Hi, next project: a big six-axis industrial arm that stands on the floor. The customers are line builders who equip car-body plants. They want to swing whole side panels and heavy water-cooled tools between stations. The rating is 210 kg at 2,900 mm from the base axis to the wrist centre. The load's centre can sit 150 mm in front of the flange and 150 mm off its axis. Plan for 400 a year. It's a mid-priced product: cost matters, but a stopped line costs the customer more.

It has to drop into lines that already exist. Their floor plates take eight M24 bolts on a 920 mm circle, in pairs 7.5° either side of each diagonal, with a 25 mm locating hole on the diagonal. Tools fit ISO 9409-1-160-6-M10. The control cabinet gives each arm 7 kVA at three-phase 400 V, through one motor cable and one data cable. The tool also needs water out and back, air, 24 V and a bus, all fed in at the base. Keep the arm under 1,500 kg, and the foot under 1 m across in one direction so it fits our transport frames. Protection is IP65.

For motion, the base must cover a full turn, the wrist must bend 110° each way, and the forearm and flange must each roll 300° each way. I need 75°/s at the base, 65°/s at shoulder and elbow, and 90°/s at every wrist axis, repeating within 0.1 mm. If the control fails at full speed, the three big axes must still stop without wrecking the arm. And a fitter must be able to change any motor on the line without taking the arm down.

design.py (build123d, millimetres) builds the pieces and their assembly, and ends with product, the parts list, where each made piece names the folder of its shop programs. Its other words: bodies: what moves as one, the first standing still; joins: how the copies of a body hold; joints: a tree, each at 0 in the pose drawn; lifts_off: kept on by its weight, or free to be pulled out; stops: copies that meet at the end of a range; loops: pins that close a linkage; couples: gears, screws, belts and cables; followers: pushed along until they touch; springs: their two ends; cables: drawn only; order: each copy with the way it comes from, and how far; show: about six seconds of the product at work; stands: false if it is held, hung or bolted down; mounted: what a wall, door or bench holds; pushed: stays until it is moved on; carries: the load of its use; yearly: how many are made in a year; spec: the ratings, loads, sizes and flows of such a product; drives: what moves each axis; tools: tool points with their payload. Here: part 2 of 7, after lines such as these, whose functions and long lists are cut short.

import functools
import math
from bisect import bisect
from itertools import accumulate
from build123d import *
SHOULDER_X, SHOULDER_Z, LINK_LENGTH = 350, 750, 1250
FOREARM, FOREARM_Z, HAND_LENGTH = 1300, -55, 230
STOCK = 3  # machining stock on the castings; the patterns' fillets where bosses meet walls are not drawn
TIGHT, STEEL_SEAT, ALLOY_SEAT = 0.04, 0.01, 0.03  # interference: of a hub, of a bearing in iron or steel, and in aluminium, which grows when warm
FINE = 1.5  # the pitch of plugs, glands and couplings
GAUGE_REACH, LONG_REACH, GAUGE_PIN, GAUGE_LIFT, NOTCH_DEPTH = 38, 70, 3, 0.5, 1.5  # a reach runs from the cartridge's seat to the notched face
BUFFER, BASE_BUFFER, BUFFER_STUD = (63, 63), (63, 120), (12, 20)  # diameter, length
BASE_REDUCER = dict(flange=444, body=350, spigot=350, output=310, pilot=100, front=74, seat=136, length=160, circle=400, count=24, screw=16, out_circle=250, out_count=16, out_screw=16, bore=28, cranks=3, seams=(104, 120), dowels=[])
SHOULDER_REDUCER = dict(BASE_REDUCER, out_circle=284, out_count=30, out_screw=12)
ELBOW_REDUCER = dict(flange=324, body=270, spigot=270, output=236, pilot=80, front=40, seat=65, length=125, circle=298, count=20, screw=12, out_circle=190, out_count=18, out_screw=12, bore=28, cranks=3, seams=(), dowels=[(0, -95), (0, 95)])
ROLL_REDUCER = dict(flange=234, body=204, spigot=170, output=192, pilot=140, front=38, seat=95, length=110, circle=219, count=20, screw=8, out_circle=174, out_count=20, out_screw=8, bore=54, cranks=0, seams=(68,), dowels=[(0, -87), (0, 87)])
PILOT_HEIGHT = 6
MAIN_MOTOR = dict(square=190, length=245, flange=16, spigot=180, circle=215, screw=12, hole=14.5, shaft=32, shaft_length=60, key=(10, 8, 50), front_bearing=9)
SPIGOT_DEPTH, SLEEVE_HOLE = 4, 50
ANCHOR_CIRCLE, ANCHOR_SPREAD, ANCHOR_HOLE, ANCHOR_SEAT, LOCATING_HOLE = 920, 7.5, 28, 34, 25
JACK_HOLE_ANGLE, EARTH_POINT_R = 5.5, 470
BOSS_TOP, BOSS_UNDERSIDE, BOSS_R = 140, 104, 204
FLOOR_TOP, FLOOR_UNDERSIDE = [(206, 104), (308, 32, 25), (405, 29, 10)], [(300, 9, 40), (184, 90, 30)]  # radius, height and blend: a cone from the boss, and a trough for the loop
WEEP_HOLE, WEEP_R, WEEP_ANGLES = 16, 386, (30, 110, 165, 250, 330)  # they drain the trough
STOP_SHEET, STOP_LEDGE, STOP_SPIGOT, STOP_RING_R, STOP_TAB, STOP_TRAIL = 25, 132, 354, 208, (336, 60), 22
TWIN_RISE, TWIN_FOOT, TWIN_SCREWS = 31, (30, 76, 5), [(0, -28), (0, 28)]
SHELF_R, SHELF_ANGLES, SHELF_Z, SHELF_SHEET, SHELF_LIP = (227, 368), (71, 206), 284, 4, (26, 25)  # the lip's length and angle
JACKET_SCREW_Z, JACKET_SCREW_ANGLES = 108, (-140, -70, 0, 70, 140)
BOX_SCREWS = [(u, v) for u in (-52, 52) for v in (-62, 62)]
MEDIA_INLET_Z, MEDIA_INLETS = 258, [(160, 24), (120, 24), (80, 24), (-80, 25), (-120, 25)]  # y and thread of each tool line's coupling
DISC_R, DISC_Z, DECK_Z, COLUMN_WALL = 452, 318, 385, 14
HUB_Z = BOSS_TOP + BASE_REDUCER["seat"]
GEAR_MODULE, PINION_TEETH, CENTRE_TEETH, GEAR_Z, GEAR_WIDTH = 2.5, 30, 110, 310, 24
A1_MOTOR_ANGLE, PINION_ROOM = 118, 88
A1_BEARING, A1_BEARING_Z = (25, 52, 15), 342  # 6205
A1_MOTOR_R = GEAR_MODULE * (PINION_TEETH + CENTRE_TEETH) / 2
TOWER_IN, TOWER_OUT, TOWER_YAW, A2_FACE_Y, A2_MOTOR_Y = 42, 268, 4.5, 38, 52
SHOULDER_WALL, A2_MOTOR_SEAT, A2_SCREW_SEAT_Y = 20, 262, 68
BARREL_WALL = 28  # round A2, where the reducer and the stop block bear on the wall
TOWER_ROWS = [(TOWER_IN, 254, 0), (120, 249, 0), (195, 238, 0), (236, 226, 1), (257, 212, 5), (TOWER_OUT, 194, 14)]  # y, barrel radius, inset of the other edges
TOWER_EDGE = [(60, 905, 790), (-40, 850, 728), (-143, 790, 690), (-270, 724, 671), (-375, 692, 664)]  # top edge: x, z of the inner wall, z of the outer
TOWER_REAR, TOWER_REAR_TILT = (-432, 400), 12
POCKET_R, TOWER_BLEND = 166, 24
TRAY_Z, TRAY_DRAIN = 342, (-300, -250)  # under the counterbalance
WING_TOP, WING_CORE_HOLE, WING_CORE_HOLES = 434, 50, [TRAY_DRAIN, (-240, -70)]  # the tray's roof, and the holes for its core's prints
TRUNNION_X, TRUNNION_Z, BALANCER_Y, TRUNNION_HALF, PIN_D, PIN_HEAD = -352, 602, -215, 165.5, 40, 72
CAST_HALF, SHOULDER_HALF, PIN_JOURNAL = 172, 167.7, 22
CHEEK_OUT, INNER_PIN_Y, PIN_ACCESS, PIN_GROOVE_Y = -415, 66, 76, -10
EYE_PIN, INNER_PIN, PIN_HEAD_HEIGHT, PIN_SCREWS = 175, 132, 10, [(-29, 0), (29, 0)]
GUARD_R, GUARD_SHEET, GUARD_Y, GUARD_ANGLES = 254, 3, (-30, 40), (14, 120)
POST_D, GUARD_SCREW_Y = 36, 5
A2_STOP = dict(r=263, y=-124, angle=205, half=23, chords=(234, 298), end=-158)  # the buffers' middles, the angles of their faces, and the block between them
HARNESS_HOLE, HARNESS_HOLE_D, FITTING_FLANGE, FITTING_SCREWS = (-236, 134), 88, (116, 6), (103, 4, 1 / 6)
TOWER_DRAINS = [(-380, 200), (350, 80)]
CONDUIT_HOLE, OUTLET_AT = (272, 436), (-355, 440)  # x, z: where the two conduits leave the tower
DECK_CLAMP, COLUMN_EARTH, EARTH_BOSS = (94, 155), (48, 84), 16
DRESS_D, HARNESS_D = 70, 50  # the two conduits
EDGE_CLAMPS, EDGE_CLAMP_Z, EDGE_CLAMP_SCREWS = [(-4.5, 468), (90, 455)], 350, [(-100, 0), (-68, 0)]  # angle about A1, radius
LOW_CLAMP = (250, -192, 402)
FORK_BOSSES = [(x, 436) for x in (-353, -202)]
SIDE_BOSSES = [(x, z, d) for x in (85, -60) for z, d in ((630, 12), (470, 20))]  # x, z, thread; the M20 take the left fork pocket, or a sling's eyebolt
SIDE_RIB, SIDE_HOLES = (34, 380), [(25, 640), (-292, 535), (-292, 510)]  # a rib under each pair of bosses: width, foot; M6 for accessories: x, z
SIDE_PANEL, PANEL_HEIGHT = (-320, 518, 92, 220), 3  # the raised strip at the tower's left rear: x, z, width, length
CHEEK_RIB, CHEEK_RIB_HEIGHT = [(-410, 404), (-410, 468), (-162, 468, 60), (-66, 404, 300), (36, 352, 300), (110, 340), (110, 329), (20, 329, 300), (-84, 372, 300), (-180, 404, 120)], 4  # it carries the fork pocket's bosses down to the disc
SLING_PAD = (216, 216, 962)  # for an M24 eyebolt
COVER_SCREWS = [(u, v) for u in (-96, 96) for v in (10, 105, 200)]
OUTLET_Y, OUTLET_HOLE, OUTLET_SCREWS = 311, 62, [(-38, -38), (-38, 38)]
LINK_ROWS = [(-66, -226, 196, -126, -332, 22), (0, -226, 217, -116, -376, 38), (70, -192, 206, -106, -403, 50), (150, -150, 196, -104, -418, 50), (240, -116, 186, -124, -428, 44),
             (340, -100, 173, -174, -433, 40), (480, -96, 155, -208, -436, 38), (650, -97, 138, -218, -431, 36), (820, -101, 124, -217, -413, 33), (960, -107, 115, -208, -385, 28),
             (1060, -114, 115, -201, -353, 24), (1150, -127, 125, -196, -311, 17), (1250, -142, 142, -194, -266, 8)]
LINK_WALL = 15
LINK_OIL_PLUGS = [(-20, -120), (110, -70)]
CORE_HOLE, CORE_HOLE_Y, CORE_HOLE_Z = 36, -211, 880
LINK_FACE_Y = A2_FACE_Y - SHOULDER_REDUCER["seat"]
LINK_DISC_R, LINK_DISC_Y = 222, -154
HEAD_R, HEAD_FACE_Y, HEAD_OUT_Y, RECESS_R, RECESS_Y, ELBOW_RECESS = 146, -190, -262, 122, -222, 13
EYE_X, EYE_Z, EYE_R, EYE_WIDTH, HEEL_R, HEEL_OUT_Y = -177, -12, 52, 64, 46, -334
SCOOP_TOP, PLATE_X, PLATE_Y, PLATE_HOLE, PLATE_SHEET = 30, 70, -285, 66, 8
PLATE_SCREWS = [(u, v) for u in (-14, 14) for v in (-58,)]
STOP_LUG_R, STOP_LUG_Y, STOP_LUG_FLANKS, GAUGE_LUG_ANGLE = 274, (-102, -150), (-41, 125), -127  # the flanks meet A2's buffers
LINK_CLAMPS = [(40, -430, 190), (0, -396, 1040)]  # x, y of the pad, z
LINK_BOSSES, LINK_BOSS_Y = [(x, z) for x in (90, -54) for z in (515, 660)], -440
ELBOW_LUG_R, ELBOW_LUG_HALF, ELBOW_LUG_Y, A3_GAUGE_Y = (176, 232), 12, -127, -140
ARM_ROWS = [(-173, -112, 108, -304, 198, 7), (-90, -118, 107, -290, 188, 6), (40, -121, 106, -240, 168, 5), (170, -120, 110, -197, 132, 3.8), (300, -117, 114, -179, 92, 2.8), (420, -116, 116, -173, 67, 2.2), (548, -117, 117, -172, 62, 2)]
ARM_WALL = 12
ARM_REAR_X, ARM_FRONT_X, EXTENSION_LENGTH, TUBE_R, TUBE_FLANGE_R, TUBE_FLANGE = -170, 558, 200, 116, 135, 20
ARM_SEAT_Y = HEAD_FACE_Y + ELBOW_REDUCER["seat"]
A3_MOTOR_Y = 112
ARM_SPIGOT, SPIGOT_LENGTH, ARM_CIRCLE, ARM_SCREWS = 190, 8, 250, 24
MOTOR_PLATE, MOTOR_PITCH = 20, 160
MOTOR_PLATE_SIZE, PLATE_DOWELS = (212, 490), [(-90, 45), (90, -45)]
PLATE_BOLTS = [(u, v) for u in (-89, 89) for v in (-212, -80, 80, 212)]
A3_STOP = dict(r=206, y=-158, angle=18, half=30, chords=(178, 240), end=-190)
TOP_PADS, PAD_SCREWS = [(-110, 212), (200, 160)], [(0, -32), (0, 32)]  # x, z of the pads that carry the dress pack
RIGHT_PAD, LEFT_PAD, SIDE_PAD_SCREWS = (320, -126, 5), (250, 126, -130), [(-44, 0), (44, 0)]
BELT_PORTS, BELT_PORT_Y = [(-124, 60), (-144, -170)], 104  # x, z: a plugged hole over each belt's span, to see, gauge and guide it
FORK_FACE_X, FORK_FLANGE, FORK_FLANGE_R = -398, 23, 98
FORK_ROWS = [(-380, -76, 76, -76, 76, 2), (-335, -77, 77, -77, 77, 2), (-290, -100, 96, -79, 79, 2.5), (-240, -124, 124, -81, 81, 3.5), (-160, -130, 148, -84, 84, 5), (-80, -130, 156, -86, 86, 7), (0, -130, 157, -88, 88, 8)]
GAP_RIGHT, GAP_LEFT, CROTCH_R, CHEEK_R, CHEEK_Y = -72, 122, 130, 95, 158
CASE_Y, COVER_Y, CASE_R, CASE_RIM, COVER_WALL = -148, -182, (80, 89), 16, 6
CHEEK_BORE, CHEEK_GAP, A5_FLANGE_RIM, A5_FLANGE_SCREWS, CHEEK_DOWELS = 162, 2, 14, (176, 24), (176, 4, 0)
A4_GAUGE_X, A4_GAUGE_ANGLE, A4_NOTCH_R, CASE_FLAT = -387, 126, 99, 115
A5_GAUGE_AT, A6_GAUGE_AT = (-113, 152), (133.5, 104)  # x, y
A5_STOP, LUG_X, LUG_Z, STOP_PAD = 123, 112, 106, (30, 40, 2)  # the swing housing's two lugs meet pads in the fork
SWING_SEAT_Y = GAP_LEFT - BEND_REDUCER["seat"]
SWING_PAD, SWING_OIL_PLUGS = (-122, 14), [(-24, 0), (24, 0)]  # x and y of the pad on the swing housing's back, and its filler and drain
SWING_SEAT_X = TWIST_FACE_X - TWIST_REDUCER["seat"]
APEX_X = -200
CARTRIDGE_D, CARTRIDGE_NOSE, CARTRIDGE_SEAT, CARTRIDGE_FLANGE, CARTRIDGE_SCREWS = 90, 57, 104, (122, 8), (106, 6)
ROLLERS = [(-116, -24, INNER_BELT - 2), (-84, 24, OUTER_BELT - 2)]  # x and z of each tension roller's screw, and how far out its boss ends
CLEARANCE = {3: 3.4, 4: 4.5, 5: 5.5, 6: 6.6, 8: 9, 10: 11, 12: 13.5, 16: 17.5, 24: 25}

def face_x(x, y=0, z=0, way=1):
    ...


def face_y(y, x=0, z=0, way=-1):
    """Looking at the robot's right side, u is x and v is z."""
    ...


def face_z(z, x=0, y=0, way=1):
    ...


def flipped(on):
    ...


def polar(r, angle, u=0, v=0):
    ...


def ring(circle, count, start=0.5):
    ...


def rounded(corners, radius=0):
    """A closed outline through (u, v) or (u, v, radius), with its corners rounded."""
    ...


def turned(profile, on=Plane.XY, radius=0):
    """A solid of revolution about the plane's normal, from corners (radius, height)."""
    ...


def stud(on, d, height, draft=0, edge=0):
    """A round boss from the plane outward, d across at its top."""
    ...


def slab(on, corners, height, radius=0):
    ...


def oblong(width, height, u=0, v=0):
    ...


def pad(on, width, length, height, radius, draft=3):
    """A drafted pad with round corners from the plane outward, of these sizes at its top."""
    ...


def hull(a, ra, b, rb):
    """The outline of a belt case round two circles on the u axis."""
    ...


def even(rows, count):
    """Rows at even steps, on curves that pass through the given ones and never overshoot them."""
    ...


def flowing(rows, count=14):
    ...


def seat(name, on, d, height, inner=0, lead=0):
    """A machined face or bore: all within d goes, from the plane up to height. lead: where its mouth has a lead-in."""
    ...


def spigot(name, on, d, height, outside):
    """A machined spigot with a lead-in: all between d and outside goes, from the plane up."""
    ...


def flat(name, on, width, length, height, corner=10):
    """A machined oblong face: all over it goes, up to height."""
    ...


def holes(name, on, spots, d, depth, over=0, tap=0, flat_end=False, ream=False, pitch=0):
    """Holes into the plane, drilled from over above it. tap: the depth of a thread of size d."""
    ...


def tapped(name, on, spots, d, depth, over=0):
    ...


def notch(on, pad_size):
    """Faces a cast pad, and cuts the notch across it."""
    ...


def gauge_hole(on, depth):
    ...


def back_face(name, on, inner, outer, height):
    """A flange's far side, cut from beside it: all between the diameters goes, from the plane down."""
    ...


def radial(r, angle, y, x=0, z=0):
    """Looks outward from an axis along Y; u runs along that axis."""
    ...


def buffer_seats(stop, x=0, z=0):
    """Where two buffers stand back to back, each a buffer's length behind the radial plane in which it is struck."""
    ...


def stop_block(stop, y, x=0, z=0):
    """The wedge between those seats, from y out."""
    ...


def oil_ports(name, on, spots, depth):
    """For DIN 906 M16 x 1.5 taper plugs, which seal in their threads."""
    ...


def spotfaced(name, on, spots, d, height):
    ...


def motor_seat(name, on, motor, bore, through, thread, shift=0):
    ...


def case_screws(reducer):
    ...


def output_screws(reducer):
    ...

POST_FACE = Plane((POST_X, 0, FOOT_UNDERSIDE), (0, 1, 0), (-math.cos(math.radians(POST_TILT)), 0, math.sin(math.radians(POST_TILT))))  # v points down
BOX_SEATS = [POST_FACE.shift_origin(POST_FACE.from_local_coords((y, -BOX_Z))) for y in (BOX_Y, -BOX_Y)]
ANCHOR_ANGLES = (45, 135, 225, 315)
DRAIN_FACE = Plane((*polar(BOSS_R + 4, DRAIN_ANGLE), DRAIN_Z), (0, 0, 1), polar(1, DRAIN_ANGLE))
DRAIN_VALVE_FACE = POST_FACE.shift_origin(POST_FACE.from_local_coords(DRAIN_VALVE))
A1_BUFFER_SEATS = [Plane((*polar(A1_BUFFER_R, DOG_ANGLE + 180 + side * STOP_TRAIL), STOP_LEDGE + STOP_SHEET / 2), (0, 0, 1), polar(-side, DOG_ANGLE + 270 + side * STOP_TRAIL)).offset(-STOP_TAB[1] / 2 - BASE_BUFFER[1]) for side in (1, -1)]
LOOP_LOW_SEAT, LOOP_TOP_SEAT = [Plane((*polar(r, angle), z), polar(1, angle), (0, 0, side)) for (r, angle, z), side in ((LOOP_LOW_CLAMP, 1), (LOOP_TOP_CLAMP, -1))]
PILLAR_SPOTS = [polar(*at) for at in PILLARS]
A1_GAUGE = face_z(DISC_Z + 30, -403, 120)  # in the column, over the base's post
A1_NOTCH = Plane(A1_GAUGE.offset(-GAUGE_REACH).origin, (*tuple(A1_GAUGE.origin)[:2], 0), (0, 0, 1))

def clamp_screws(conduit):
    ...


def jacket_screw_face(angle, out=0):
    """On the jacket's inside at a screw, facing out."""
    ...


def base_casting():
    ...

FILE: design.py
def make_base_frame():
    reducer = BASE_REDUCER
    with BuildPart() as base:
        add(base_casting())
        for a in ANCHOR_ANGLES:
            flat("foot", Plane((*polar(452, a), 0), polar(1, a), (0, 0, -1)), 104, 244, STOCK + 1)
        spotfaced("reducer screw seats", face_z(BOSS_UNDERSIDE, way=-1), output_screws(reducer), 28, 3)
        seat("reducer face", face_z(BOSS_TOP), STOP_SPIGOT + 12, STOCK + 1, inner=SLEEVE_HOLE - 4)
        spigot("stop ring seat", face_z(STOP_LEDGE), STOP_SPIGOT, BOSS_TOP - STOP_LEDGE, 2 * BOSS_R + 10)
        holes("reducer screws", face_z(BOSS_TOP), output_screws(reducer), CLEARANCE[reducer["out_screw"]], BOSS_TOP - BOSS_UNDERSIDE + 3)
        seat("pilot bore", face_z(BOSS_TOP - PILOT_HEIGHT - 1), reducer["pilot"], PILOT_HEIGHT + 2, inner=SLEEVE_HOLE - 4, lead=PILOT_HEIGHT + 1)
        holes("centre hole", face_z(BOSS_TOP), [(0, 0)], SLEEVE_HOLE, BOSS_TOP - BOSS_UNDERSIDE + 3, STOCK + 1, flat_end=True)
        oil_ports("oil drain", DRAIN_FACE, [(0, 0)], BOSS_R - 16)
        oil_ports("drain valve", DRAIN_VALVE_FACE, [(0, 0)], 48)
        holes("weep holes", face_z(FLOOR_TOP[1][1]), [polar(WEEP_R, a) for a in WEEP_ANGLES], WEEP_HOLE, 28)
        anchors = [polar(ANCHOR_CIRCLE / 2, a + s * ANCHOR_SPREAD) for a in ANCHOR_ANGLES for s in (-1, 1)]  # for M24 anchor bolts
        spotfaced("anchor seats", face_z(ANCHOR_SEAT), anchors, 48, 3)
        holes("anchor holes", face_z(ANCHOR_SEAT), anchors, ANCHOR_HOLE, ANCHOR_SEAT + 2, flat_end=True)
        holes("locating holes", face_z(ANCHOR_SEAT + 2), ring(ANCHOR_CIRCLE, 4), LOCATING_HOLE, ANCHOR_SEAT + 6, ream=True)
        spotfaced("earth seat", face_z(ANCHOR_SEAT), [polar(EARTH_POINT_R, JACK_HOLE_ANGLE)], 44, 5)
        tapped("earth point", face_z(ANCHOR_SEAT), [polar(EARTH_POINT_R, JACK_HOLE_ANGLE)], 12, 18)
        for a in JACKET_SCREW_ANGLES:
            tapped("jacket screw", jacket_screw_face(a), [(0, 0)], 6, 10.5)
        for on in BOX_SEATS:
            tapped("box screws", on, BOX_SCREWS, 8, 14)
        for y, d in MEDIA_INLETS:
            holes("media coupling", POST_FACE, [(y, -MEDIA_INLET_Z)], d, 34, tap=28, pitch=FINE)
        for on in A1_BUFFER_SEATS:
            tapped("buffer screw", on, [(0, 0)], BUFFER_STUD[0], BUFFER_STUD[1] + 3)
        tapped("shelf screws", face_z(SHELF_Z), PILLAR_SPOTS, 6, 14)
        tapped("clamp screws", LOOP_LOW_SEAT, TWIN_SCREWS, 6, 13)
        notch(A1_NOTCH, 12)
    return base.part


# ================================================================ rotating column
A1_MOTOR_FACE = face_z(DECK_Z, *polar(A1_MOTOR_R, A1_MOTOR_ANGLE))
A2_MOTOR_FACE, A2_SCREW_SEAT = [face_y(y, SHOULDER_X, SHOULDER_Z, 1) for y in (A2_MOTOR_Y, A2_SCREW_SEAT_Y)]
TOWER_REAR_FACE = Plane((TOWER_REAR[0], 170, TOWER_REAR[1]), (0, -1, 0), (-math.cos(math.radians(TOWER_REAR_TILT)), 0, math.sin(math.radians(TOWER_REAR_TILT))))  # v points up
A2_BUFFER_SEATS = buffer_seats(A2_STOP, SHOULDER_X, SHOULDER_Z)
GUARD_POST_ANGLES = (GUARD_ANGLES[0] + 4, GUARD_ANGLES[1] - 4)
GUARD_POSTS = [polar(GUARD_R - POST_D / 2, a, SHOULDER_X, SHOULDER_Z) for a in GUARD_POST_ANGLES]
EDGE_CLAMP_SEATS = [Plane((*polar(r, a), EDGE_CLAMP_Z), polar(1, a), (0, 0, 1)) for a, r in EDGE_CLAMPS]
LOW_CLAMP_SEAT = face_z(LOW_CLAMP[2], *LOW_CLAMP[:2])
OUTER_PIN_FACE = face_y(CHEEK_OUT, TRUNNION_X, TRUNNION_Z)
INNER_PIN_FACE = face_y(INNER_PIN_Y, TRUNNION_X, TRUNNION_Z, 1)
PIN_SET_SCREW = face_z(TRUNNION_Z + 40, TRUNNION_X, PIN_GROOVE_Y)
PIN_PLUG_FACE = face_y(302, TRUNNION_X, TRUNNION_Z, 1)
A2_GAUGE = radial(SHOULDER_REDUCER["flange"] / 2 + LONG_REACH, A2_STOP["angle"], -44, SHOULDER_X, SHOULDER_Z)  # through the stop block, at the reducer's rim
DECK_CLAMP_SEAT, COLUMN_EARTH_FACE, SLING_FACE = Plane((*DECK_CLAMP, DECK_Z), (0, -1, 0), (0, 0, 1)), face_z(DECK_Z + EARTH_BOSS, *COLUMN_EARTH), face_z(SLING_PAD[2], *SLING_PAD[:2])
OIL_PLUG_FACE = face_z(DECK_Z, -90, -10)


def tower_side(x):
    """The y of the tower's outer face."""
    return TOWER_OUT - x * math.tan(math.radians(TOWER_YAW))


def tower_face(x, z):
    return Plane((x, tower_side(x), z), polar(1, -TOWER_YAW), polar(1, 90 - TOWER_YAW))


def tower_outline(y, r, inset, wall=0):
    """The column's side outline at y: foot, barrel round A2, falling top edge, sloping back. The outer ones turn in toward the front."""
    t = (y - TOWER_IN) / (TOWER_OUT - TOWER_IN)
    yaw, r, inset, low, high = TOWER_YAW * t, r - wall, inset + wall, -56, 112 + 14 * t
    foot, chin, crown = (384 - 84 * t * t - inset, 330 + wall), polar(r, low, SHOULDER_X, SHOULDER_Z), polar(r, high, SHOULDER_X, SHOULDER_Z)
    edge = [(x, a + (b - a) * t - inset) for x, a, b in TOWER_EDGE]
    slope = math.tan(math.radians(TOWER_REAR_TILT))
    back = [((TOWER_REAR[0] + wall + (z - TOWER_REAR[1]) * slope) / math.cos(math.radians(yaw)), z) for z in (edge[-1][1] - 24, 330 + wall)]
    edge[-1] = (back[0][0] + 30, edge[-1][1])
    outline = Wire([Edge.make_spline([foot, chin], [(0, 1), polar(1, low + 90)]), Edge.make_three_point_arc(chin, (SHOULDER_X + r, SHOULDER_Z), crown),
                    Edge.make_spline([crown, *edge], [polar(1, high + 90), (-1, -0.2 + 0.15 * t)]), Edge.make_spline([edge[-1], back[0]], [(-1, -0.2 + 0.15 * t), (-slope, -1)]),
                    Edge.make_line(*back), Edge.make_line(back[1], foot)])
    return Plane((0, y, 0), polar(1, -yaw), polar(1, -yaw - 90)) * outline


def pocket_outline(grow):
    """The motor pocket's mouth: round, drawn out toward the plugs."""
    a, b = polar(POCKET_R + grow, 130, SHOULDER_X, SHOULDER_Z), polar(POCKET_R + grow, 268, SHOULDER_X, SHOULDER_Z)
    return Wire([Edge.make_three_point_arc(b, (SHOULDER_X + POCKET_R + grow, SHOULDER_Z), a),
                 Edge.make_spline([a, (178 - grow, 765), (150 - grow, 650), (200 - grow / 2, 594 - grow), b], [polar(1, 220), polar(1, -2)])])


@functools.cache
def column_room():
    """The room in the tower, with the pocket's mouth and the openings at the top, the back and the sides."""
    rows = [(TOWER_IN + COLUMN_WALL, 252, 0), (120, 248, 0), (185, 238, 0), (228, 223, 0), (TOWER_OUT - COLUMN_WALL, 201, 2)]
    with BuildPart() as room:
        add(Solid.make_loft([tower_outline(*row, COLUMN_WALL) for row in even(rows, 8)]))
        add(Solid.make_loft([face_y(y) * pocket_outline(grow) for y, grow in ((190, -2), (TOWER_OUT + 50, 3))], True))
        add(Solid.make_loft([face_z(z) * rounded([(-300, 58 - g), (112, 58 - g), (112, tower_side(112) - 16 + g), (-300, tower_side(-300) - 16 + g)], 26) for z, g in ((600, 0), (1010, 1))], True))
        add(pad(TOWER_REAR_FACE.shift_origin(TOWER_REAR_FACE.from_local_coords((0, 105))).offset(-30), 164, 174, 75, 25, -3))
        add(slab(face_y(TOWER_IN + SHOULDER_WALL), [(45, 300), (640, 300), (640, 1020), (45, 1020)], SHOULDER_WALL), mode=Mode.SUBTRACT)
        add(slab(face_y(TOWER_IN + BARREL_WALL), [(45, 560), (200, 510), (640, 510), (640, 1020), (45, 1020)], BARREL_WALL), mode=Mode.SUBTRACT)
        add(stud(A2_MOTOR_FACE.offset(STOCK), A2_MOTOR_SEAT - 2 * STOCK, 20, 0))
        add(stud(A1_GAUGE.offset(-20), 26, 20, 10, 2), mode=Mode.SUBTRACT)
        add(stud(face_y(250, *OUTLET_AT, 1), OUTLET_HOLE, 100, 1))
        add(stud(face_y(80, *CONDUIT_HOLE), 66, 80, 1))
        add([stud(PIN_PLUG_FACE.offset(-30), PIN_ACCESS, 60), stud(INNER_PIN_FACE, PIN_D + 6, PIN_PLUG_FACE.origin.Y - INNER_PIN_Y)])
        add(turned([(0, DECK_Z), (321, DECK_Z), (341, 346), (341, 300), (0, 300)]), mode=Mode.SUBTRACT)
        add(pad(A1_MOTOR_FACE.offset(-4), 196, 184, 4 + STOCK, 14, 10), mode=Mode.SUBTRACT)
        add(stud(A1_MOTOR_FACE.offset(GEAR_Z - 5 - DECK_Z), PINION_ROOM, 100))
        add(stud(face_y(TOWER_IN, TRUNNION_X, TRUNNION_Z, 1), 76, INNER_PIN_Y - TOWER_IN, 3), mode=Mode.SUBTRACT)
        add([stud(face_y(tower_side(x), x, z), 44, COLUMN_WALL + 5, 10) for x, z, d in SIDE_BOSSES if d > 12], mode=Mode.SUBTRACT)
        add([stud(COLUMN_EARTH_FACE.offset(-EARTH_BOSS - 2), 22, EARTH_BOSS + 2, 8), stud(flipped(SLING_FACE).offset(22), 48, 38, 4)], mode=Mode.SUBTRACT)
    return room.part


@functools.cache
def column_body():
    """The column as it would be cast solid above its deck."""
    inner, outer, under = BALANCER_Y + CAST_HALF, BALANCER_Y - CAST_HALF, DECK_Z - COLUMN_WALL
    dome = turned([(0, 300), (372, 300), (334, 334), (314, DECK_Z - 8), (0, DECK_Z - 8)])
    with BuildPart() as column:
        add(turned([(0, DECK_Z), (322, DECK_Z, 12), (342, 346, 14), (DISC_R, DISC_Z + 16, 6), (DISC_R + 1, DISC_Z, 3), (332, DISC_Z + 13, 14), (312, under, 8), (210, under, 12),
                    (212, HUB_Z + 44, 8), (220, HUB_Z + 36, 8), (218, HUB_Z - STOCK, 3), (172, HUB_Z - STOCK, 3), (170, HUB_Z + 34, 6), (188, HUB_Z + 46, 8), (186, DECK_Z - 20, 10), (46, DECK_Z - 20, 8), (42, A1_BEARING_Z - STOCK, 3), (23, A1_BEARING_Z - STOCK, 0), (22.5, A1_BEARING_Z + 20, 3), (0, A1_BEARING_Z + 20)]))
        add(Solid.make_loft([tower_outline(*row) for row in even(TOWER_ROWS, 12)]) - dome)
        fillet(column.edges().sort_by_distance((360, 150, 345))[0], TOWER_BLEND)  # where the tower's front meets the disc
        add(stud(flipped(A1_MOTOR_FACE).offset(6), 128, DECK_Z - 6 - GEAR_Z + 16, 2, 6) - stud(face_z(HUB_Z), 338, 62))  # round the pinion
        add([stud(flipped(A1_MOTOR_FACE).offset(6).shift_origin(A1_MOTOR_FACE.from_local_coords((u, v, -6))), 28, 26, 8, 4) for u, v in ring(MAIN_MOTOR["circle"], 4)])
        add(pad(LOOP_TOP_SEAT.offset(-8), *TWIN_FOOT[:2], 8, 6, 15))
        add(pad(face_z(338, -100, 270), 340, 50, 72, 16, 6) - dome)  # plinth
        add(stud(face_y(TOWER_IN + 2, SHOULDER_X, SHOULDER_Z), 316, TOWER_IN + 2 - A2_FACE_Y + STOCK, 10))
        add(stud(face_y(TOWER_IN + 2, TRUNNION_X, TRUNNION_Z), 72, TOWER_IN + 2 - inner, 3, 4))
        add(slab(face_z(TRUNNION_Z - 10), [(TRUNNION_X, TOWER_IN + 2), (TRUNNION_X, inner + 6), (TRUNNION_X + 36, inner + 6), (TRUNNION_X + 170, TOWER_IN + 2)], 20))  # the springs pull that boss forward
        add(stop_block(A2_STOP, TOWER_IN + 2, SHOULDER_X, SHOULDER_Z))
        add(slab(face_y(TOWER_IN + 2), [(84, DECK_Z - 4), (104, DECK_Z - 4), (104, 600), (94, 604), (84, 584)], TOWER_IN + 2 - A2_STOP["end"] - 8))  # the block stands on the deck by this rib
        add(stud(A2_GAUGE, 28, 14, -8), mode=Mode.SUBTRACT)
        add(stud(SLING_FACE.offset(-50), 48, 50, 4, 3))
        add([stud(face_y(TOWER_IN + 8, x, z), 30, 8 + TOWER_IN - A2_FACE_Y + STOCK, 5) for x, z in GUARD_POSTS])
        # the wing and its cheek, which carry the counterbalance's outer trunnion; the wing is a closed box, so that the springs do not twist it
        wing = Solid.make_loft([face_z(z) * rounded([(x, y0), (-130, y0), (-130, 52), (x, 52)], 30) for z, x, y0 in ((326, -330, -330), (394, -412, -410), (WING_TOP, -332, -410))], True)
        tray = Solid.make_loft([face_z(z) * rounded([(x, y0), (-150, y0), (-150, 36), (x, 36)], 24) for z, x, y0 in ((TRAY_Z, -326, -326), (390, -385, -378), (WING_TOP - COLUMN_WALL, -328, -384))], True)
        add(wing - tray - dome - [stud(face_z(WING_TOP + 1, x, y, -1), WING_CORE_HOLE, COLUMN_WALL + 2) for x, y in WING_CORE_HOLES])
        add(slab(face_y(outer), [(-416, 384), (-416, 560, 60), (-394, 688, 20), (-328, 694, 20), (-150, 476, 60), (-60, 412, 300), (40, 358, 300), (160, 338), (160, 326), (-170, 326), (-210, 384)], outer - STOCK - CHEEK_OUT, 4))
        add(slab(face_y(CHEEK_OUT + 8), CHEEK_RIB, 8 + CHEEK_RIB_HEIGHT, 4))
        add(stud(OUTER_PIN_FACE.offset(-6), 76, 6 + STOCK, 10))
        add([stud(face_y(CHEEK_OUT + 6, x, z), 52, 18, 8, 3) for x, z in FORK_BOSSES])
        add([stud(face_y(tower_side(x) - 8, x, z, 1), 38, 14, 15, 2) for x, z, d in SIDE_BOSSES])
        add([pad(face_y(tower_side(x) - 8, x, (z + SIDE_RIB[1]) / 2, 1), SIDE_RIB[0], z - SIDE_RIB[1], 13, 8, 15) for x, z, d in SIDE_BOSSES[::2]])
        add(pad(tower_face(*SIDE_PANEL[:2]).offset(-6), *SIDE_PANEL[2:], 6 + PANEL_HEIGHT, 12, 20))
        add(stud(PIN_PLUG_FACE.offset(-16), 96, 16, 8, 2))
        add([pad(on.shift_origin(on.from_local_coords((-84, 0))).offset(-16), 60, 32, 16, 8) for on in EDGE_CLAMP_SEATS])
        add(pad(LOW_CLAMP_SEAT.offset(338 - LOW_CLAMP[2]), 90, 30, LOW_CLAMP[2] - 338, 8) - dome)
    return column.part


@functools.cache
def column_casting():
    with BuildPart() as column:
        add(column_body())
        add(column_room(), mode=Mode.SUBTRACT)
    return column.part

def make_column():
    reducer, hub, shoulder = BASE_REDUCER, face_z(HUB_Z, way=-1), face_y(A2_FACE_Y, SHOULDER_X, SHOULDER_Z)
    spigot, web, a2_screws = reducer["length"] - reducer["seat"], A2_MOTOR_Y - A2_FACE_Y, output_screws(SHOULDER_REDUCER)
    with BuildPart() as column:
        add(column_casting())
        # from below
        seat("A1 reducer face", hub, reducer["flange"] + 6, STOCK + 1, inner=330)
        seat("A1 reducer bore", hub.offset(-spigot - 2), reducer["spigot"], spigot + 3, inner=300, lead=spigot + 2)
        tapped("A1 reducer screws", hub, case_screws(reducer), reducer["screw"], 36)
        seat("bearing boss", face_z(A1_BEARING_Z, way=-1), 92, STOCK + 1, inner=42)
        seat("bearing seat", face_z(A1_BEARING_Z + A1_BEARING[2], way=-1), A1_BEARING[1] - STEEL_SEAT, A1_BEARING[2] + 1, inner=40, lead=A1_BEARING[2])
        tapped("loop clamp screws", LOOP_TOP_SEAT, TWIN_SCREWS, 6, 13)
        # from above
        flat("A1 motor face", A1_MOTOR_FACE, 216, 192, STOCK + 1, 31.5)
        seat("A1 motor spigot", A1_MOTOR_FACE.offset(-SPIGOT_DEPTH), MAIN_MOTOR["spigot"], SPIGOT_DEPTH + 1, inner=PINION_ROOM - 4)
        tapped("A1 motor screws", A1_MOTOR_FACE, ring(MAIN_MOTOR["circle"], 4), MAIN_MOTOR["screw"], 22)
        holes("harness hole", face_z(DECK_Z), [HARNESS_HOLE], HARNESS_HOLE_D, 48, flat_end=True)
        tapped("fitting screws", face_z(DECK_Z, *HARNESS_HOLE), ring(*FITTING_SCREWS), 6, 11)
        tapped("clamp screws", DECK_CLAMP_SEAT, clamp_screws(HARNESS_D), 6, 12.5)
        holes("A1 gauge", flipped(A1_GAUGE).offset(28), [(0, 0)], 8, 34, tap=31)
        holes("drain holes", face_z(DISC_Z, way=-1), [(x, -y) for x, y in TOWER_DRAINS], 12, 32)
        tapped("sling thread", SLING_FACE, [(0, 0)], 24, 46)
        holes("drain hole", face_z(TRAY_Z), [TRAY_DRAIN], 10, 22, 4)
        oil_ports("oil filler", OIL_PLUG_FACE, [(0, 0)], 30)
        tapped("earth screw", COLUMN_EARTH_FACE, [(0, 0)], 6, 11)
        for on in EDGE_CLAMP_SEATS:
            tapped("clamp screws", on, EDGE_CLAMP_SCREWS, 6, 13)
        tapped("clamp screws", LOW_CLAMP_SEAT, clamp_screws(HARNESS_D), 6, 14)
        gauge_hole(A2_GAUGE, LONG_REACH - 8)
        for on in A2_BUFFER_SEATS:
            tapped("buffer screw", on, [(0, 0)], BUFFER_STUD[0], BUFFER_STUD[1] + 3)
        # from the right
        seat("A2 reducer face", shoulder, 330, STOCK + 1, inner=SLEEVE_HOLE - 4)
        seat("A2 pilot bore", shoulder.offset(-PILOT_HEIGHT - 1), SHOULDER_REDUCER["pilot"], PILOT_HEIGHT + 2, inner=SLEEVE_HOLE - 4, lead=PILOT_HEIGHT + 1)
        holes("A2 reducer screws", shoulder, a2_screws, CLEARANCE[SHOULDER_REDUCER["out_screw"]], A2_SCREW_SEAT_Y - A2_FACE_Y + 4)
        holes("A2 motor screws", shoulder, ring(MAIN_MOTOR["circle"], 4), CLEARANCE[MAIN_MOTOR["screw"]], web + 4)
        spotfaced("guard post seats", face_y(A2_FACE_Y), GUARD_POSTS, 40, STOCK + 1)
        tapped("guard post screws", face_y(A2_FACE_Y), GUARD_POSTS, 8, 16)
        seat("outer pin face", OUTER_PIN_FACE, 84, STOCK + 1)
        holes("outer pin bore", OUTER_PIN_FACE, [(0, 0)], PIN_D, BALANCER_Y - CAST_HALF - CHEEK_OUT + 2, flat_end=True, ream=True)
        tapped("outer pin screws", OUTER_PIN_FACE, PIN_SCREWS, 6, 14)
        tapped("fork pocket screws", face_y(CHEEK_OUT - 12), FORK_BOSSES, 20, 28)
        # from the left
        seat("A2 motor face", A2_MOTOR_FACE, A2_MOTOR_SEAT, TOWER_IN + BARREL_WALL + 1 - A2_MOTOR_Y, inner=SLEEVE_HOLE - 4)
        seat("A2 motor spigot", A2_MOTOR_FACE.offset(-SPIGOT_DEPTH), MAIN_MOTOR["spigot"], SPIGOT_DEPTH + 1, inner=SLEEVE_HOLE - 4, lead=SPIGOT_DEPTH)
        holes("A2 shaft hole", A2_MOTOR_FACE, [(0, 0)], SLEEVE_HOLE, web + STOCK + 1, STOCK + 1, flat_end=True)
        spotfaced("A2 screw seats", A2_SCREW_SEAT, a2_screws, 20, STOCK)
        holes("inner pin bore", INNER_PIN_FACE, [(0, 0)], PIN_D, INNER_PIN_Y - BALANCER_Y - CAST_HALF + 2, flat_end=True, ream=True)
        tapped("pin set screw", PIN_SET_SCREW, [(0, 0)], 10, 26)
        for x, z, d in SIDE_BOSSES:
            tapped("load screws", face_y(tower_side(x) + 6, x, z, 1), [(0, 0)], d, 30 if d > 12 else 12)
        for x, z in SIDE_HOLES:
            tapped("accessory screws", face_y(tower_side(x) + 0.5 + PANEL_HEIGHT * (x < 0), x, z, 1), [(0, 0)], 6, 8)
        tapped("cover screws", TOWER_REAR_FACE, COVER_SCREWS, 6, 9)
    return column.part


# ================================================================ link arm
EYE_PIN_FACE = face_y(HEEL_OUT_Y, EYE_X, EYE_Z)
CLAMP_PLATE_FACE = face_z(SCOOP_TOP, PLATE_X, PLATE_Y, -1)
CORE_HOLE_FACE = face_y(CORE_HOLE_Y, 0, CORE_HOLE_Z, 1)
LINK_OIL_FACE, ELBOW_OIL_FACE = face_y(LINK_DISC_Y + 12), face_y(RECESS_Y - STOCK, z=LINK_LENGTH)
LINK_EARTH_FACE = Plane(ELBOW_OIL_FACE.from_local_coords((0, -64)), (0, 0, -1), ELBOW_OIL_FACE.z_dir)
A3_GAUGE = radial(ELBOW_LUG_R[1], -90, A3_GAUGE_Y, z=LINK_LENGTH)


def link_section(z, x0, x1, y_in, y_out, bulge, wall=0):
    """Flat front and back, a bulging outer face between two rounded edges, and a slightly crowned inner face."""
    x0, x1, y_in, y_out = x0 + wall, x1 - wall, y_in - wall, y_out + wall
    fall = lambda x: bulge * (x / max(x1, -x0)) ** 2
    crown = [(x, y_out + fall(x)) for x in (x1 - 22, (x1 - 22) / 2, 0, (x0 + 22) / 2, x0 + 22)]
    back = [(x, y_in - 0.03 * abs(x)) for x in (x0 + 22, 0, x1 - 22)]
    sides = [[(x, y_out + fall(x) + 20), (x, y_in - 0.03 * abs(x) - 22)] for x in (x0, x1)]
    arch = Edge.make_spline(crown, parameters=[0, 1, 2, 3, 4])
    belly = Edge.make_three_point_arc(*back)
    return face_z(z) * Wire([arch, Edge.make_spline([crown[-1], sides[0][0]], [arch % 1, (0, 1)]), Edge.make_line(*sides[0]), Edge.make_spline([sides[0][1], back[0]], [(0, 1), belly % 0]), belly,
                             Edge.make_spline([back[-1], sides[1][1]], [belly % 1, (0, -1)]), Edge.make_line(*sides[1][::-1]), Edge.make_spline([sides[1][0], crown[0]], [(0, -1), arch % 0])])


def scoop_outline(drop):
    """What is open at the shoulder, seen from outside: an arch in front of the round heel. drop lowers the arch."""
    toe, heel = polar(HEEL_R, -30, EYE_X, EYE_Z), polar(HEEL_R, 170, EYE_X, EYE_Z)
    a, b, lip = (PLATE_X - 55, SCOOP_TOP - drop), (PLATE_X + 55, SCOOP_TOP - drop), (236, -52 - drop)
    return Wire([Edge.make_three_point_arc(heel, (EYE_X, EYE_Z - HEEL_R), toe), Edge.make_spline([toe, a], [polar(1, 45 - drop), (1, 0)]), Edge.make_line(a, b), Edge.make_spline([b, lip], [(1, 0), (0.5, -1)]),
                 *Wire.make_polygon([lip, (260, -260), (-260, -260), (-260, heel[1] + 10), heel], close=False).edges()])


@functools.cache
def link_body():
    """The link arm as it would be cast solid."""
    disc = LINK_FACE_Y - LINK_DISC_Y
    scoop = [(-60, 50), *[(LINK_DISC_Y + 4 - 50 * (1 - math.cos(math.radians(a))), 50 - 50 * math.sin(math.radians(a))) for a in (12, 30, 50, 70, 90)], (-470, 0)]
    with BuildPart() as link:
        add(Solid.make_loft([link_section(*row) for row in even(LINK_ROWS, 24)]))
        add(Solid.make_loft([face_y(y) * scoop_outline(drop) for y, drop in scoop], True), mode=Mode.SUBTRACT)
        add(turned([(0, -STOCK), (LINK_DISC_R + 1, -STOCK, 2), (LINK_DISC_R, disc, 10), (190, disc + 1, 30), (170, disc - 12, 30), (0, disc - 12)], face_y(LINK_FACE_Y)))
        add(turned([(0, -STOCK), (HEAD_R + 1, -STOCK, 3), (HEAD_R, HEAD_FACE_Y - HEAD_OUT_Y, 12), (0, HEAD_FACE_Y - HEAD_OUT_Y)], face_y(HEAD_FACE_Y, z=LINK_LENGTH)))
        for flank_angle, side in zip(STOP_LUG_FLANKS, (1, -1)):  # each is backed by a long slope
            corners = [polar(200, flank_angle), (*polar(STOP_LUG_R, flank_angle), 3), (*polar(STOP_LUG_R, flank_angle + 6 * side), 12), polar(200, flank_angle + 36 * side)]
            add(slab(face_y(STOP_LUG_Y[0]), corners, STOP_LUG_Y[0] - STOP_LUG_Y[1]))
        add(Rot(0, -GAUGE_LUG_ANGLE, 0) * slab(face_y(-128), [(212, -24), (229, -8, 6), (229, 8, 6), (212, 24)], 20))
        add([pad(face_y(y + 60, x, z), 116, 30, 60, 8, 6) for x, y, z in LINK_CLAMPS])
        add([stud(face_y(LINK_BOSS_Y + 36, x, z), 32, 36, 5, 3) for x, z in LINK_BOSSES])
        flare = math.tan(math.radians(ELBOW_LUG_HALF))
        add(slab(face_y(ELBOW_LUG_Y, z=LINK_LENGTH), [(side * r * flare, -r) for side in (1, -1) for r in ELBOW_LUG_R[::side]], 84, 4))
        add(stud(face_y(HEEL_OUT_Y + 40, EYE_X, EYE_Z), 2 * HEEL_R - 8, 40 + PIN_HEAD_HEIGHT, 2, 3))
        add(stud(CORE_HOLE_FACE.offset(-12), CORE_HOLE + 14, 12, 20))
        add(stud(face_y(LINK_FACE_Y + 10), SHOULDER_REDUCER["spigot"] - 2 * STOCK - 3, 38, 2, 6), mode=Mode.SUBTRACT)
    return link.part


@functools.cache
def link_room():
    """The room in the link arm, with the recess at the elbow, the cable hole at the shoulder and the fork for the rod eye."""
    rows = [(z, x0, x1, min(y_in, -146), y_out, bulge) for z, x0, x1, y_in, y_out, bulge in [(SCOOP_TOP + 18, -180, 209, -106, -395, 47), *LINK_ROWS[3:-1]]]
    half = EYE_WIDTH / 2 + 3
    with BuildPart() as room:
        add(Solid.make_loft([link_section(*row, LINK_WALL + 1) for row in even(rows, 20)]))
        add(pad(face_y(-204, z=LINK_LENGTH - sum(ELBOW_LUG_R) / 2), 240, 76, 32, 16, 35), mode=Mode.SUBTRACT)  # the wall under the elbow's lug is twice as thick, from side to side
        add(stud(face_y(-400, 0, LINK_LENGTH, 1), 2 * RECESS_R, 400 + RECESS_Y - STOCK, 1.5, 8))
        add(stud(CLAMP_PLATE_FACE.offset(-40), PLATE_HOLE, 90, 1.5))
        add(stud(CORE_HOLE_FACE.offset(-40), CORE_HOLE, 70))
        add(stud(EYE_PIN_FACE.offset(5 - EYE_PIN), PIN_D - 2 * STOCK, EYE_PIN + 30))
        add(stud(face_y(HEAD_FACE_Y - ELBOW_RECESS, z=LINK_LENGTH, way=1), ELBOW_REDUCER["pilot"] - 2 * STOCK, 30))
        add(slab(face_x(-270), [(BALANCER_Y - half - 1, -90), (BALANCER_Y + half + 1, -90), (BALANCER_Y + half, 110, 30), (BALANCER_Y - half, 110, 30)], 170))
    return room.part


@functools.cache
def link_casting():
    with BuildPart() as link:
        add(link_body())
        add(link_room(), mode=Mode.SUBTRACT)
    return link.part


def make_link_arm():
    shoulder, elbow = face_y(LINK_FACE_Y, way=1), face_y(HEAD_FACE_Y, z=LINK_LENGTH, way=1)
    spigot, web = SHOULDER_REDUCER["length"] - SHOULDER_REDUCER["seat"], HEAD_FACE_Y - RECESS_Y
    with BuildPart() as link:
        add(link_casting())
        # from the inner side
        seat("shoulder face", shoulder, 2 * LINK_DISC_R + 8, STOCK + 1, inner=330)
        seat("shoulder bore", shoulder.offset(-spigot - 2), SHOULDER_REDUCER["spigot"], spigot + 3, inner=320, lead=spigot + 2)
        tapped("shoulder screws", shoulder, case_screws(SHOULDER_REDUCER), SHOULDER_REDUCER["screw"], 41)
        seat("elbow face", elbow, 2 * HEAD_R + 8, STOCK + 1, inner=66)
        seat("elbow pilot bore", elbow.offset(-PILOT_HEIGHT - 1), ELBOW_REDUCER["pilot"], PILOT_HEIGHT + 2, inner=54, lead=PILOT_HEIGHT + 1)
        holes("elbow screws", elbow, output_screws(ELBOW_REDUCER), CLEARANCE[ELBOW_REDUCER["out_screw"]], web + 5)
        holes("elbow dowels", elbow, ELBOW_REDUCER["dowels"], 12, 18, ream=True)
        gauge_hole(A3_GAUGE, ELBOW_LUG_R[1] - ELBOW_LUG_R[0] + 4)
        # from the outer side
        spotfaced("elbow screw seats", flipped(elbow).offset(web), output_screws(ELBOW_REDUCER), 26, STOCK + 1)
        seat("pin head seat", EYE_PIN_FACE, PIN_HEAD + 2, 30)
        holes("pin bore", EYE_PIN_FACE, [(0, 0)], PIN_D, EYE_PIN + 2, ream=True)
        tapped("pin screws", EYE_PIN_FACE, PIN_SCREWS, 6, 14)
        for x, y, z in LINK_CLAMPS:
            tapped("clamp screws", face_y(y, x, z), clamp_screws(DRESS_D), 6, 14)
        tapped("load screws", face_y(LINK_BOSS_Y), LINK_BOSSES, 10, 15)
        oil_ports("oil plugs", LINK_OIL_FACE, LINK_OIL_PLUGS, 24)
        oil_ports("oil plugs", ELBOW_OIL_FACE, [(0, 0)], web)
        tapped("earth screw", LINK_EARTH_FACE, [(0, 0)], 6, 11)
        tapped("clamp plate screws", CLAMP_PLATE_FACE, PLATE_SCREWS, 8, 14)
    return link.part


# ================================================================ arm
A3_BUFFER_SEATS = buffer_seats(A3_STOP)
ARM_CLAMP_FACE = radial(A3_STOP["chords"][1], A3_STOP["angle"], -168)
ARM_CLAMP_SEAT = Plane(ARM_CLAMP_FACE.origin, -ARM_CLAMP_FACE.y_dir, ARM_CLAMP_FACE.z_dir)  # the harness conduit ends here
A3_MOTOR_FACE = face_y(A3_MOTOR_Y, way=1)
ARM_REAR_FACE, ARM_FRONT_FACE = face_x(ARM_REAR_X, 0, FOREARM_Z, -1), face_x(ARM_FRONT_X, 0, FOREARM_Z)
ARM_WEB_FACE, ARM_WEB_HOLE = ARM_FRONT_FACE.offset(-33), 80  # the drive tubes pass it
TOP_PAD_FACES = [face_z(z, x) for x, z in TOP_PADS]
RIGHT_PAD_FACE, LEFT_PAD_FACE = face_y(RIGHT_PAD[1], RIGHT_PAD[0], RIGHT_PAD[2]), Plane(LEFT_PAD, (0, 0, 1), (0, 1, 0))
BELT_PORT_FACES = [face_y(BELT_PORT_Y, x, z, 1) for x, z in BELT_PORTS]
WRIST_MOTOR_SPOTS = [(0, v) for v in (-MOTOR_PITCH, 0, MOTOR_PITCH)]  # A4 on top, A5, A6


@functools.cache
def arm_body():
    """The arm housing as it would be cast solid."""
    with BuildPart() as arm:
        add(flowing(ARM_ROWS))
        add(turned([(0, STOCK), (TUBE_FLANGE_R, STOCK, 2), (TUBE_FLANGE_R, -25, 4), (112, -40), (0, -40)], ARM_FRONT_FACE))
        add(stud(face_y(-50), ELBOW_REDUCER["flange"] + 4, -50 - ARM_SEAT_Y + STOCK, 2, 3))
        add(pad(face_y(60, way=1), 204, 204, A3_MOTOR_Y + STOCK - 60, 26, 8))
        add(stop_block(A3_STOP, -30))
        add([pad(on.offset(-70), 56, 100, 70, 12, 6) for on in TOP_PAD_FACES])
        add([pad(on.offset(-70), 116, 36, 70, 10, 8) for on in (RIGHT_PAD_FACE, LEFT_PAD_FACE)])
    return arm.part


@functools.cache
def arm_room():
    """The room in the arm: belt chamber, and the tube for the shafts, with a web behind the front flange."""
    rows = [(x, y0 + ARM_WALL, y1 - ARM_WALL, z0 + ARM_WALL + 1, z1 - ARM_WALL - 1, n) for x, y0, y1, z0, z1, n in [(-146, -114, 108, -299, 195, 6.7), *ARM_ROWS[1:-1], (520, -117, 117, -172, 62, 2)]]
    with BuildPart() as room:
        add(flowing(rows))
        add(stud(face_y(-130, way=1), 320, 52, 10), mode=Mode.SUBTRACT)
        add(pad(face_y(A3_MOTOR_Y), 190, 190, 28, 26, 10), mode=Mode.SUBTRACT)
        add(stop_block(A3_STOP, -70), mode=Mode.SUBTRACT)
        add(pad(ARM_REAR_FACE.offset(-30), 148, 440, 80, 40, -1))
        add(stud(ARM_FRONT_FACE.offset(-45), ARM_SPIGOT - 2 * STOCK, 100))
        add(stud(ARM_WEB_FACE.offset(-ARM_WALL), 2 * TUBE_FLANGE_R, ARM_WALL), mode=Mode.SUBTRACT)
        add(stud(face_y(-60), ELBOW_REDUCER["spigot"] - 2 * STOCK, 120))
    return room.part


@functools.cache
def arm_casting():
    with BuildPart() as arm:
        add(arm_body())
        add(arm_room(), mode=Mode.SUBTRACT)
    return arm.part


def make_arm_housing():
    reducer, elbow = ELBOW_REDUCER, face_y(ARM_SEAT_Y)
    spigot = reducer["length"] - reducer["seat"]
    with BuildPart() as arm:
        add(arm_casting())
        # from the right
        seat("A3 reducer face", elbow, reducer["flange"] + 12, STOCK + 1, inner=250)
        seat("A3 reducer bore", elbow.offset(-spigot - 2), reducer["spigot"], spigot + 3, inner=220, lead=spigot + 2)
        tapped("A3 reducer screws", elbow, case_screws(reducer), reducer["screw"], 33)
        for on in A3_BUFFER_SEATS:
            tapped("buffer screw", on, [(0, 0)], BUFFER_STUD[0], BUFFER_STUD[1] + 3)
        tapped("clamp screws", ARM_CLAMP_SEAT, clamp_screws(HARNESS_D), 6, 14)
        tapped("bracket screws", RIGHT_PAD_FACE, SIDE_PAD_SCREWS, 8, 15)
        # from the left
        seat("A3 motor face", A3_MOTOR_FACE, 274, STOCK + 1, inner=SLEEVE_HOLE - 4)
        motor_seat("A3 motor", A3_MOTOR_FACE, MAIN_MOTOR, SLEEVE_HOLE, 30, 22)
        tapped("clamp screws", LEFT_PAD_FACE, clamp_screws(DRESS_D), 6, 14)
        for on in BELT_PORT_FACES:
            seat("plug seat", on, CORE_HOLE + 10, A3_MOTOR_Y + STOCK - BELT_PORT_Y)
            holes("belt port", on, [(0, 0)], CORE_HOLE, 33, flat_end=True)
        # from the back
        flat("motor plate face", ARM_REAR_FACE, 250, 530, STOCK + 1)
        tapped("motor plate screws", ARM_REAR_FACE, PLATE_BOLTS, 10, 18)
        holes("dowel holes", ARM_REAR_FACE, PLATE_DOWELS, 8, 27, flat_end=True, ream=True)
        # from the front
        seat("extension face", ARM_FRONT_FACE, 2 * TUBE_FLANGE_R + 6, STOCK + 1, inner=170)
        seat("extension bore", ARM_FRONT_FACE.offset(-10), ARM_SPIGOT, 11, inner=140, lead=10)
        tapped("extension screws", ARM_FRONT_FACE, ring(ARM_CIRCLE, ARM_SCREWS), 8, 22)
        holes("tube hole", ARM_WEB_FACE, [(0, 0)], ARM_WEB_HOLE, ARM_WALL + 2, flat_end=True)
        # from above
        for on in TOP_PAD_FACES:
            tapped("rail screws", on, PAD_SCREWS, 8, 15)
    return arm.part


# ================================================================ wrist
CASE_FACE, FORK_FACE, CHEEK_FACE = face_y(CASE_Y), face_x(FORK_FACE_X, way=-1), face_y(CHEEK_Y - A5_FLANGE_RIM, way=1)
CARTRIDGE_AXES = [Plane((APEX_X, 0, 0), (0, -1, 0), (-1, 0, 0)), Plane((APEX_X, 0, 0), (-1, 0, 0), (0, -1, 0)), Plane((0, 0, 0), (1, 0, 0), (0, -1, 0))]  # input, cross, on A5; u points at the mesh
CASE_SCREWS = [*[polar(CASE_R[0] - CASE_RIM / 2, a, APEX_X) for a in (92, 150, 210, 268)], *[polar(CASE_R[1] - CASE_RIM / 2, a) for a in (-92, -30, 30, 92)],
               *[(APEX_X * t - 3, side * (CASE_R[1] - CASE_RIM / 2 + (CASE_R[0] - CASE_R[1]) * t)) for t in (1 / 3, 2 / 3) for side in (1, -1)]]
FORK_PLUG_FACE = face_y(148, APEX_X, 0, 1)
TIE_BAR, TIE_LUGS, TIE_BAR_FACE = 17, (24, 146), face_x(81, (GAP_LEFT + CHEEK_GAP + GAP_RIGHT) / 2)
FORK_CLAMP_HOLES = [polar(93, a) for a in (72, 108, 252, 288)]  # the fork is screwed down by them while its tie bar is cut
FORK_VENT_FACE, SWING_PAD_FACE = face_z(88, -250, 0), face_x(*SWING_PAD, way=-1)
A4_NOTCH, A5_GAUGE, A6_GAUGE = [face_y(y, x, 0, 1) for x, y in ((A4_GAUGE_X, A4_NOTCH_R), A5_GAUGE_AT, A6_GAUGE_AT)]


def case_outline(inset=0):
    return hull(APEX_X, CASE_R[0] - inset, 0, CASE_R[1] - inset)


def belt_case(*levels):
    """A drafted solid through (y, inset) of the belt case's outline."""
    return Solid.make_loft([face_y(y) * case_outline(inset) for y, inset in levels], True)


@functools.cache
def fork_body():
    """The wrist fork as it would be cast solid."""
    neck = turned([(0, 50), (88, 50), (95, 106, 20), (107, 122, 10), (107, 300), (0, 300)], face_x(0)) + slab(face_z(-LUG_Z - STOP_PAD[2]), oblong(76, 64, LUG_X), 2 * (LUG_Z + STOP_PAD[2]), 26)
    relief = neck - stud(face_y(200), 210, 400)  # for the swing housing's neck at both ends of A5
    with BuildPart() as fork:
        add(flowing(FORK_ROWS, 26))
        add(turned([(0, -STOCK), (FORK_FLANGE_R, -STOCK, 2), (FORK_FLANGE_R, FORK_FLANGE + 2, 1), (0, FORK_FLANGE + 2)], flipped(FORK_FACE)))
        add(belt_case((GAP_RIGHT + 4, -2), (CASE_Y - STOCK, 0)))
        add(stud(face_y(GAP_LEFT - 6, way=1), 2 * CHEEK_R, CHEEK_Y - GAP_LEFT + 6, 2, 2))
        add([stud(FORK_PLUG_FACE.offset(-24), 36, 24, 10, 2), stud(FORK_VENT_FACE.offset(-20), 26, 20, 10, 2), stud(A4_NOTCH.offset(-6), 12, 8, 5), stud(A5_GAUGE.offset(-12), 22, 14, 10)])
        add(slab(face_y(GAP_LEFT + CHEEK_GAP), [(-CROTCH_R, -150), (130, -150), (130, 150), (-CROTCH_R, 150)], GAP_LEFT + CHEEK_GAP - GAP_RIGHT), mode=Mode.SUBTRACT)
        add([Rot(0, a, 0) * relief for a in (A5_STOP, -A5_STOP)], mode=Mode.SUBTRACT)
        add(slab(TIE_BAR_FACE, oblong(GAP_LEFT + CHEEK_GAP - GAP_RIGHT, 50), TIE_BAR))  # keeps the prongs true until they are machined
        add(slab(TIE_BAR_FACE, oblong(*TIE_LUGS), TIE_BAR))  # its lugs, for clamping
    return fork.part


@functools.cache
def fork_room():
    """The bevel chamber with its two bores, and the belt chamber."""
    rows = [(-286, -62, 84, -64, 64, 2.5), (-240, -64, 110, -67, 67, 3.5), (-190, -64, 127, -69, 69, 4.4), (-146, -64, 134, -70, 70, 5)]
    with BuildPart() as room:
        add(flowing(rows, 6))
        add([stud(on.offset(CARTRIDGE_NOSE - 1), CARTRIDGE_D + 22, 50) for on in CARTRIDGE_AXES[:2]], mode=Mode.SUBTRACT)
        add(stud(flipped(FORK_PLUG_FACE), 36, 40, 10), mode=Mode.SUBTRACT)
        add([Rot(0, a, 0) * stud(face_x(40), 2 * 118, 260) for a in (A5_STOP, -A5_STOP)], mode=Mode.SUBTRACT)
        add(belt_case((-CARTRIDGE_SEAT - STOCK, CASE_RIM + 1), (CASE_Y - 40, CASE_RIM - 1)))
        add([stud(face_y(-CARTRIDGE_SEAT, x, z), 20, out + STOCK - CARTRIDGE_SEAT, 4, 2) for x, z, out in ROLLERS], mode=Mode.SUBTRACT)
        add(stud(face_y(-CARTRIDGE_NOSE + 2, APEX_X, 0, 1), 98, 150, 0, 20))
        add([stud(CARTRIDGE_AXES[0], 96, CARTRIDGE_NOSE - 2), stud(CHEEK_FACE.offset(-40), CHEEK_BORE - 2 * STOCK, 80)])
        add([stud(on.offset(50), CARTRIDGE_D - 2 * STOCK, 70) for on in CARTRIDGE_AXES])
        add(stud(CARTRIDGE_AXES[0].offset(CARTRIDGE_SEAT + STOCK), CARTRIDGE_FLANGE[0] - 4, 140))
    return room.part


@functools.cache
def fork_casting():
    with BuildPart() as fork:
        add(fork_body())
        add(fork_room(), mode=Mode.SUBTRACT)
    return fork.part

def make_wrist_fork():
    depth, cheek = CARTRIDGE_SEAT - CARTRIDGE_NOSE + 4, CHEEK_FACE.origin.Y - GAP_LEFT
    with BuildPart() as fork:
        add(fork_casting())
        # from the back
        seat("reducer face", FORK_FACE, 2 * FORK_FLANGE_R + 6, STOCK + 1, inner=110)
        seat("pilot bore", FORK_FACE.offset(-PILOT_HEIGHT - 1), ROLL_REDUCER["pilot"], PILOT_HEIGHT + 2, inner=100, lead=PILOT_HEIGHT + 1)
        holes("reducer screws", FORK_FACE, output_screws(ROLL_REDUCER), CLEARANCE[8], FORK_FLANGE + 2)
        holes("reducer dowels", FORK_FACE, ROLL_REDUCER["dowels"], 8, 15, ream=True)
        holes("clamp holes", FORK_FACE, FORK_CLAMP_HOLES, CLEARANCE[6], FORK_FLANGE + 1)
        back_face("screw face", FORK_FACE.offset(-FORK_FLANGE), ROLL_REDUCER["out_circle"] - 18, 2 * FORK_FLANGE_R + 4, 6)
        # from the back and the right
        flat("cover face", CASE_FACE.shift_origin((APEX_X / 2, CASE_Y, 0)), 400, 200, STOCK + 1)
        for on, height in zip(CARTRIDGE_AXES, (APEX_X - FORK_FACE_X - CARTRIDGE_SEAT, 45, 45)):
            seat("cartridge face", on.offset(CARTRIDGE_SEAT), CARTRIDGE_FLANGE[0] + 2, height, inner=70)
            seat("cartridge bore", on.offset(CARTRIDGE_SEAT - depth), CARTRIDGE_D, depth + 1, inner=50, lead=depth)
            tapped("cartridge screws", on.offset(CARTRIDGE_SEAT), ring(*CARTRIDGE_SCREWS), 6, 14)
        tapped("cover screws", CASE_FACE, CASE_SCREWS, 6, 14)
        for x, z, out in ROLLERS:
            spotfaced("roller seat", face_y(-out), [(x, z)], 24, STOCK + 1)
            tapped("roller screw", face_y(-out), [(x, z)], 8, 17)
        # from the left
        seat("cheek face", CHEEK_FACE, 2 * CHEEK_R + 4, A5_FLANGE_RIM + 1, inner=CHEEK_BORE - 12)
        seat("cheek bore", CHEEK_FACE.offset(-cheek), CHEEK_BORE, cheek + 1, inner=CHEEK_BORE - 36, lead=cheek)
        tapped("flange screws", CHEEK_FACE, ring(*A5_FLANGE_SCREWS), 6, cheek)
        holes("flange dowels", CHEEK_FACE, ring(*CHEEK_DOWELS), 6, 13, ream=True)
        oil_ports("oil plugs", FORK_PLUG_FACE, [(0, 0)], 46)
        spotfaced("gauge seat", A5_GAUGE, [(0, 0)], 26, STOCK + 2)
        gauge_hole(A5_GAUGE, A5_GAUGE_AT[1] - GAP_LEFT)
        notch(A4_NOTCH, 12)
        # from the front
        for side in (1, -1):
            flat("clamping lug", Plane(TIE_BAR_FACE.from_local_coords((0, side * (TIE_LUGS[1] / 2 - 18))), (0, side, 0), (1, 0, 0)), 60, 56, TIE_BAR + 1)
        flat("tie bar", TIE_BAR_FACE, GAP_LEFT + CHEEK_GAP - GAP_RIGHT, 72, TIE_BAR + 4)
        # from above
        oil_ports("oil plugs", FORK_VENT_FACE, [(0, 0)], 30)
    return fork.part


@functools.cache
def swing_body():
    """The swing housing as it would be cast solid."""
    right = GAP_RIGHT + 2 - STOCK
    neck = turned([(0, 30), (84, 30), (92, 110, 30), (103, 126, 6), (104, SWING_SEAT_X + STOCK, 2), (0, SWING_SEAT_X + STOCK)], face_x(0))
    with BuildPart() as swing:
        add(turned([(0, right), (72, right, 0), (73, right + STOCK + 1, 0), (99, right + STOCK + 1, 8), (110, -36, 80), (116, 20, 200), (118, SWING_SEAT_Y + STOCK, 2), (0, SWING_SEAT_Y + STOCK)], face_y(0, way=1)))
        add(neck - stud(face_y(GAP_RIGHT + 4), 2 * 108, 60) - stud(face_y(SWING_SEAT_Y - 2, way=1), 2 * 120, 60))
        add([pad(face_z(70 * side, LUG_X, way=side), 62, 50, LUG_Z - 70, 22, 8) for side in (1, -1)])
        add(pad(SWING_PAD_FACE.offset(-42), 100, 60, 42, 16, 10))
    return swing.part
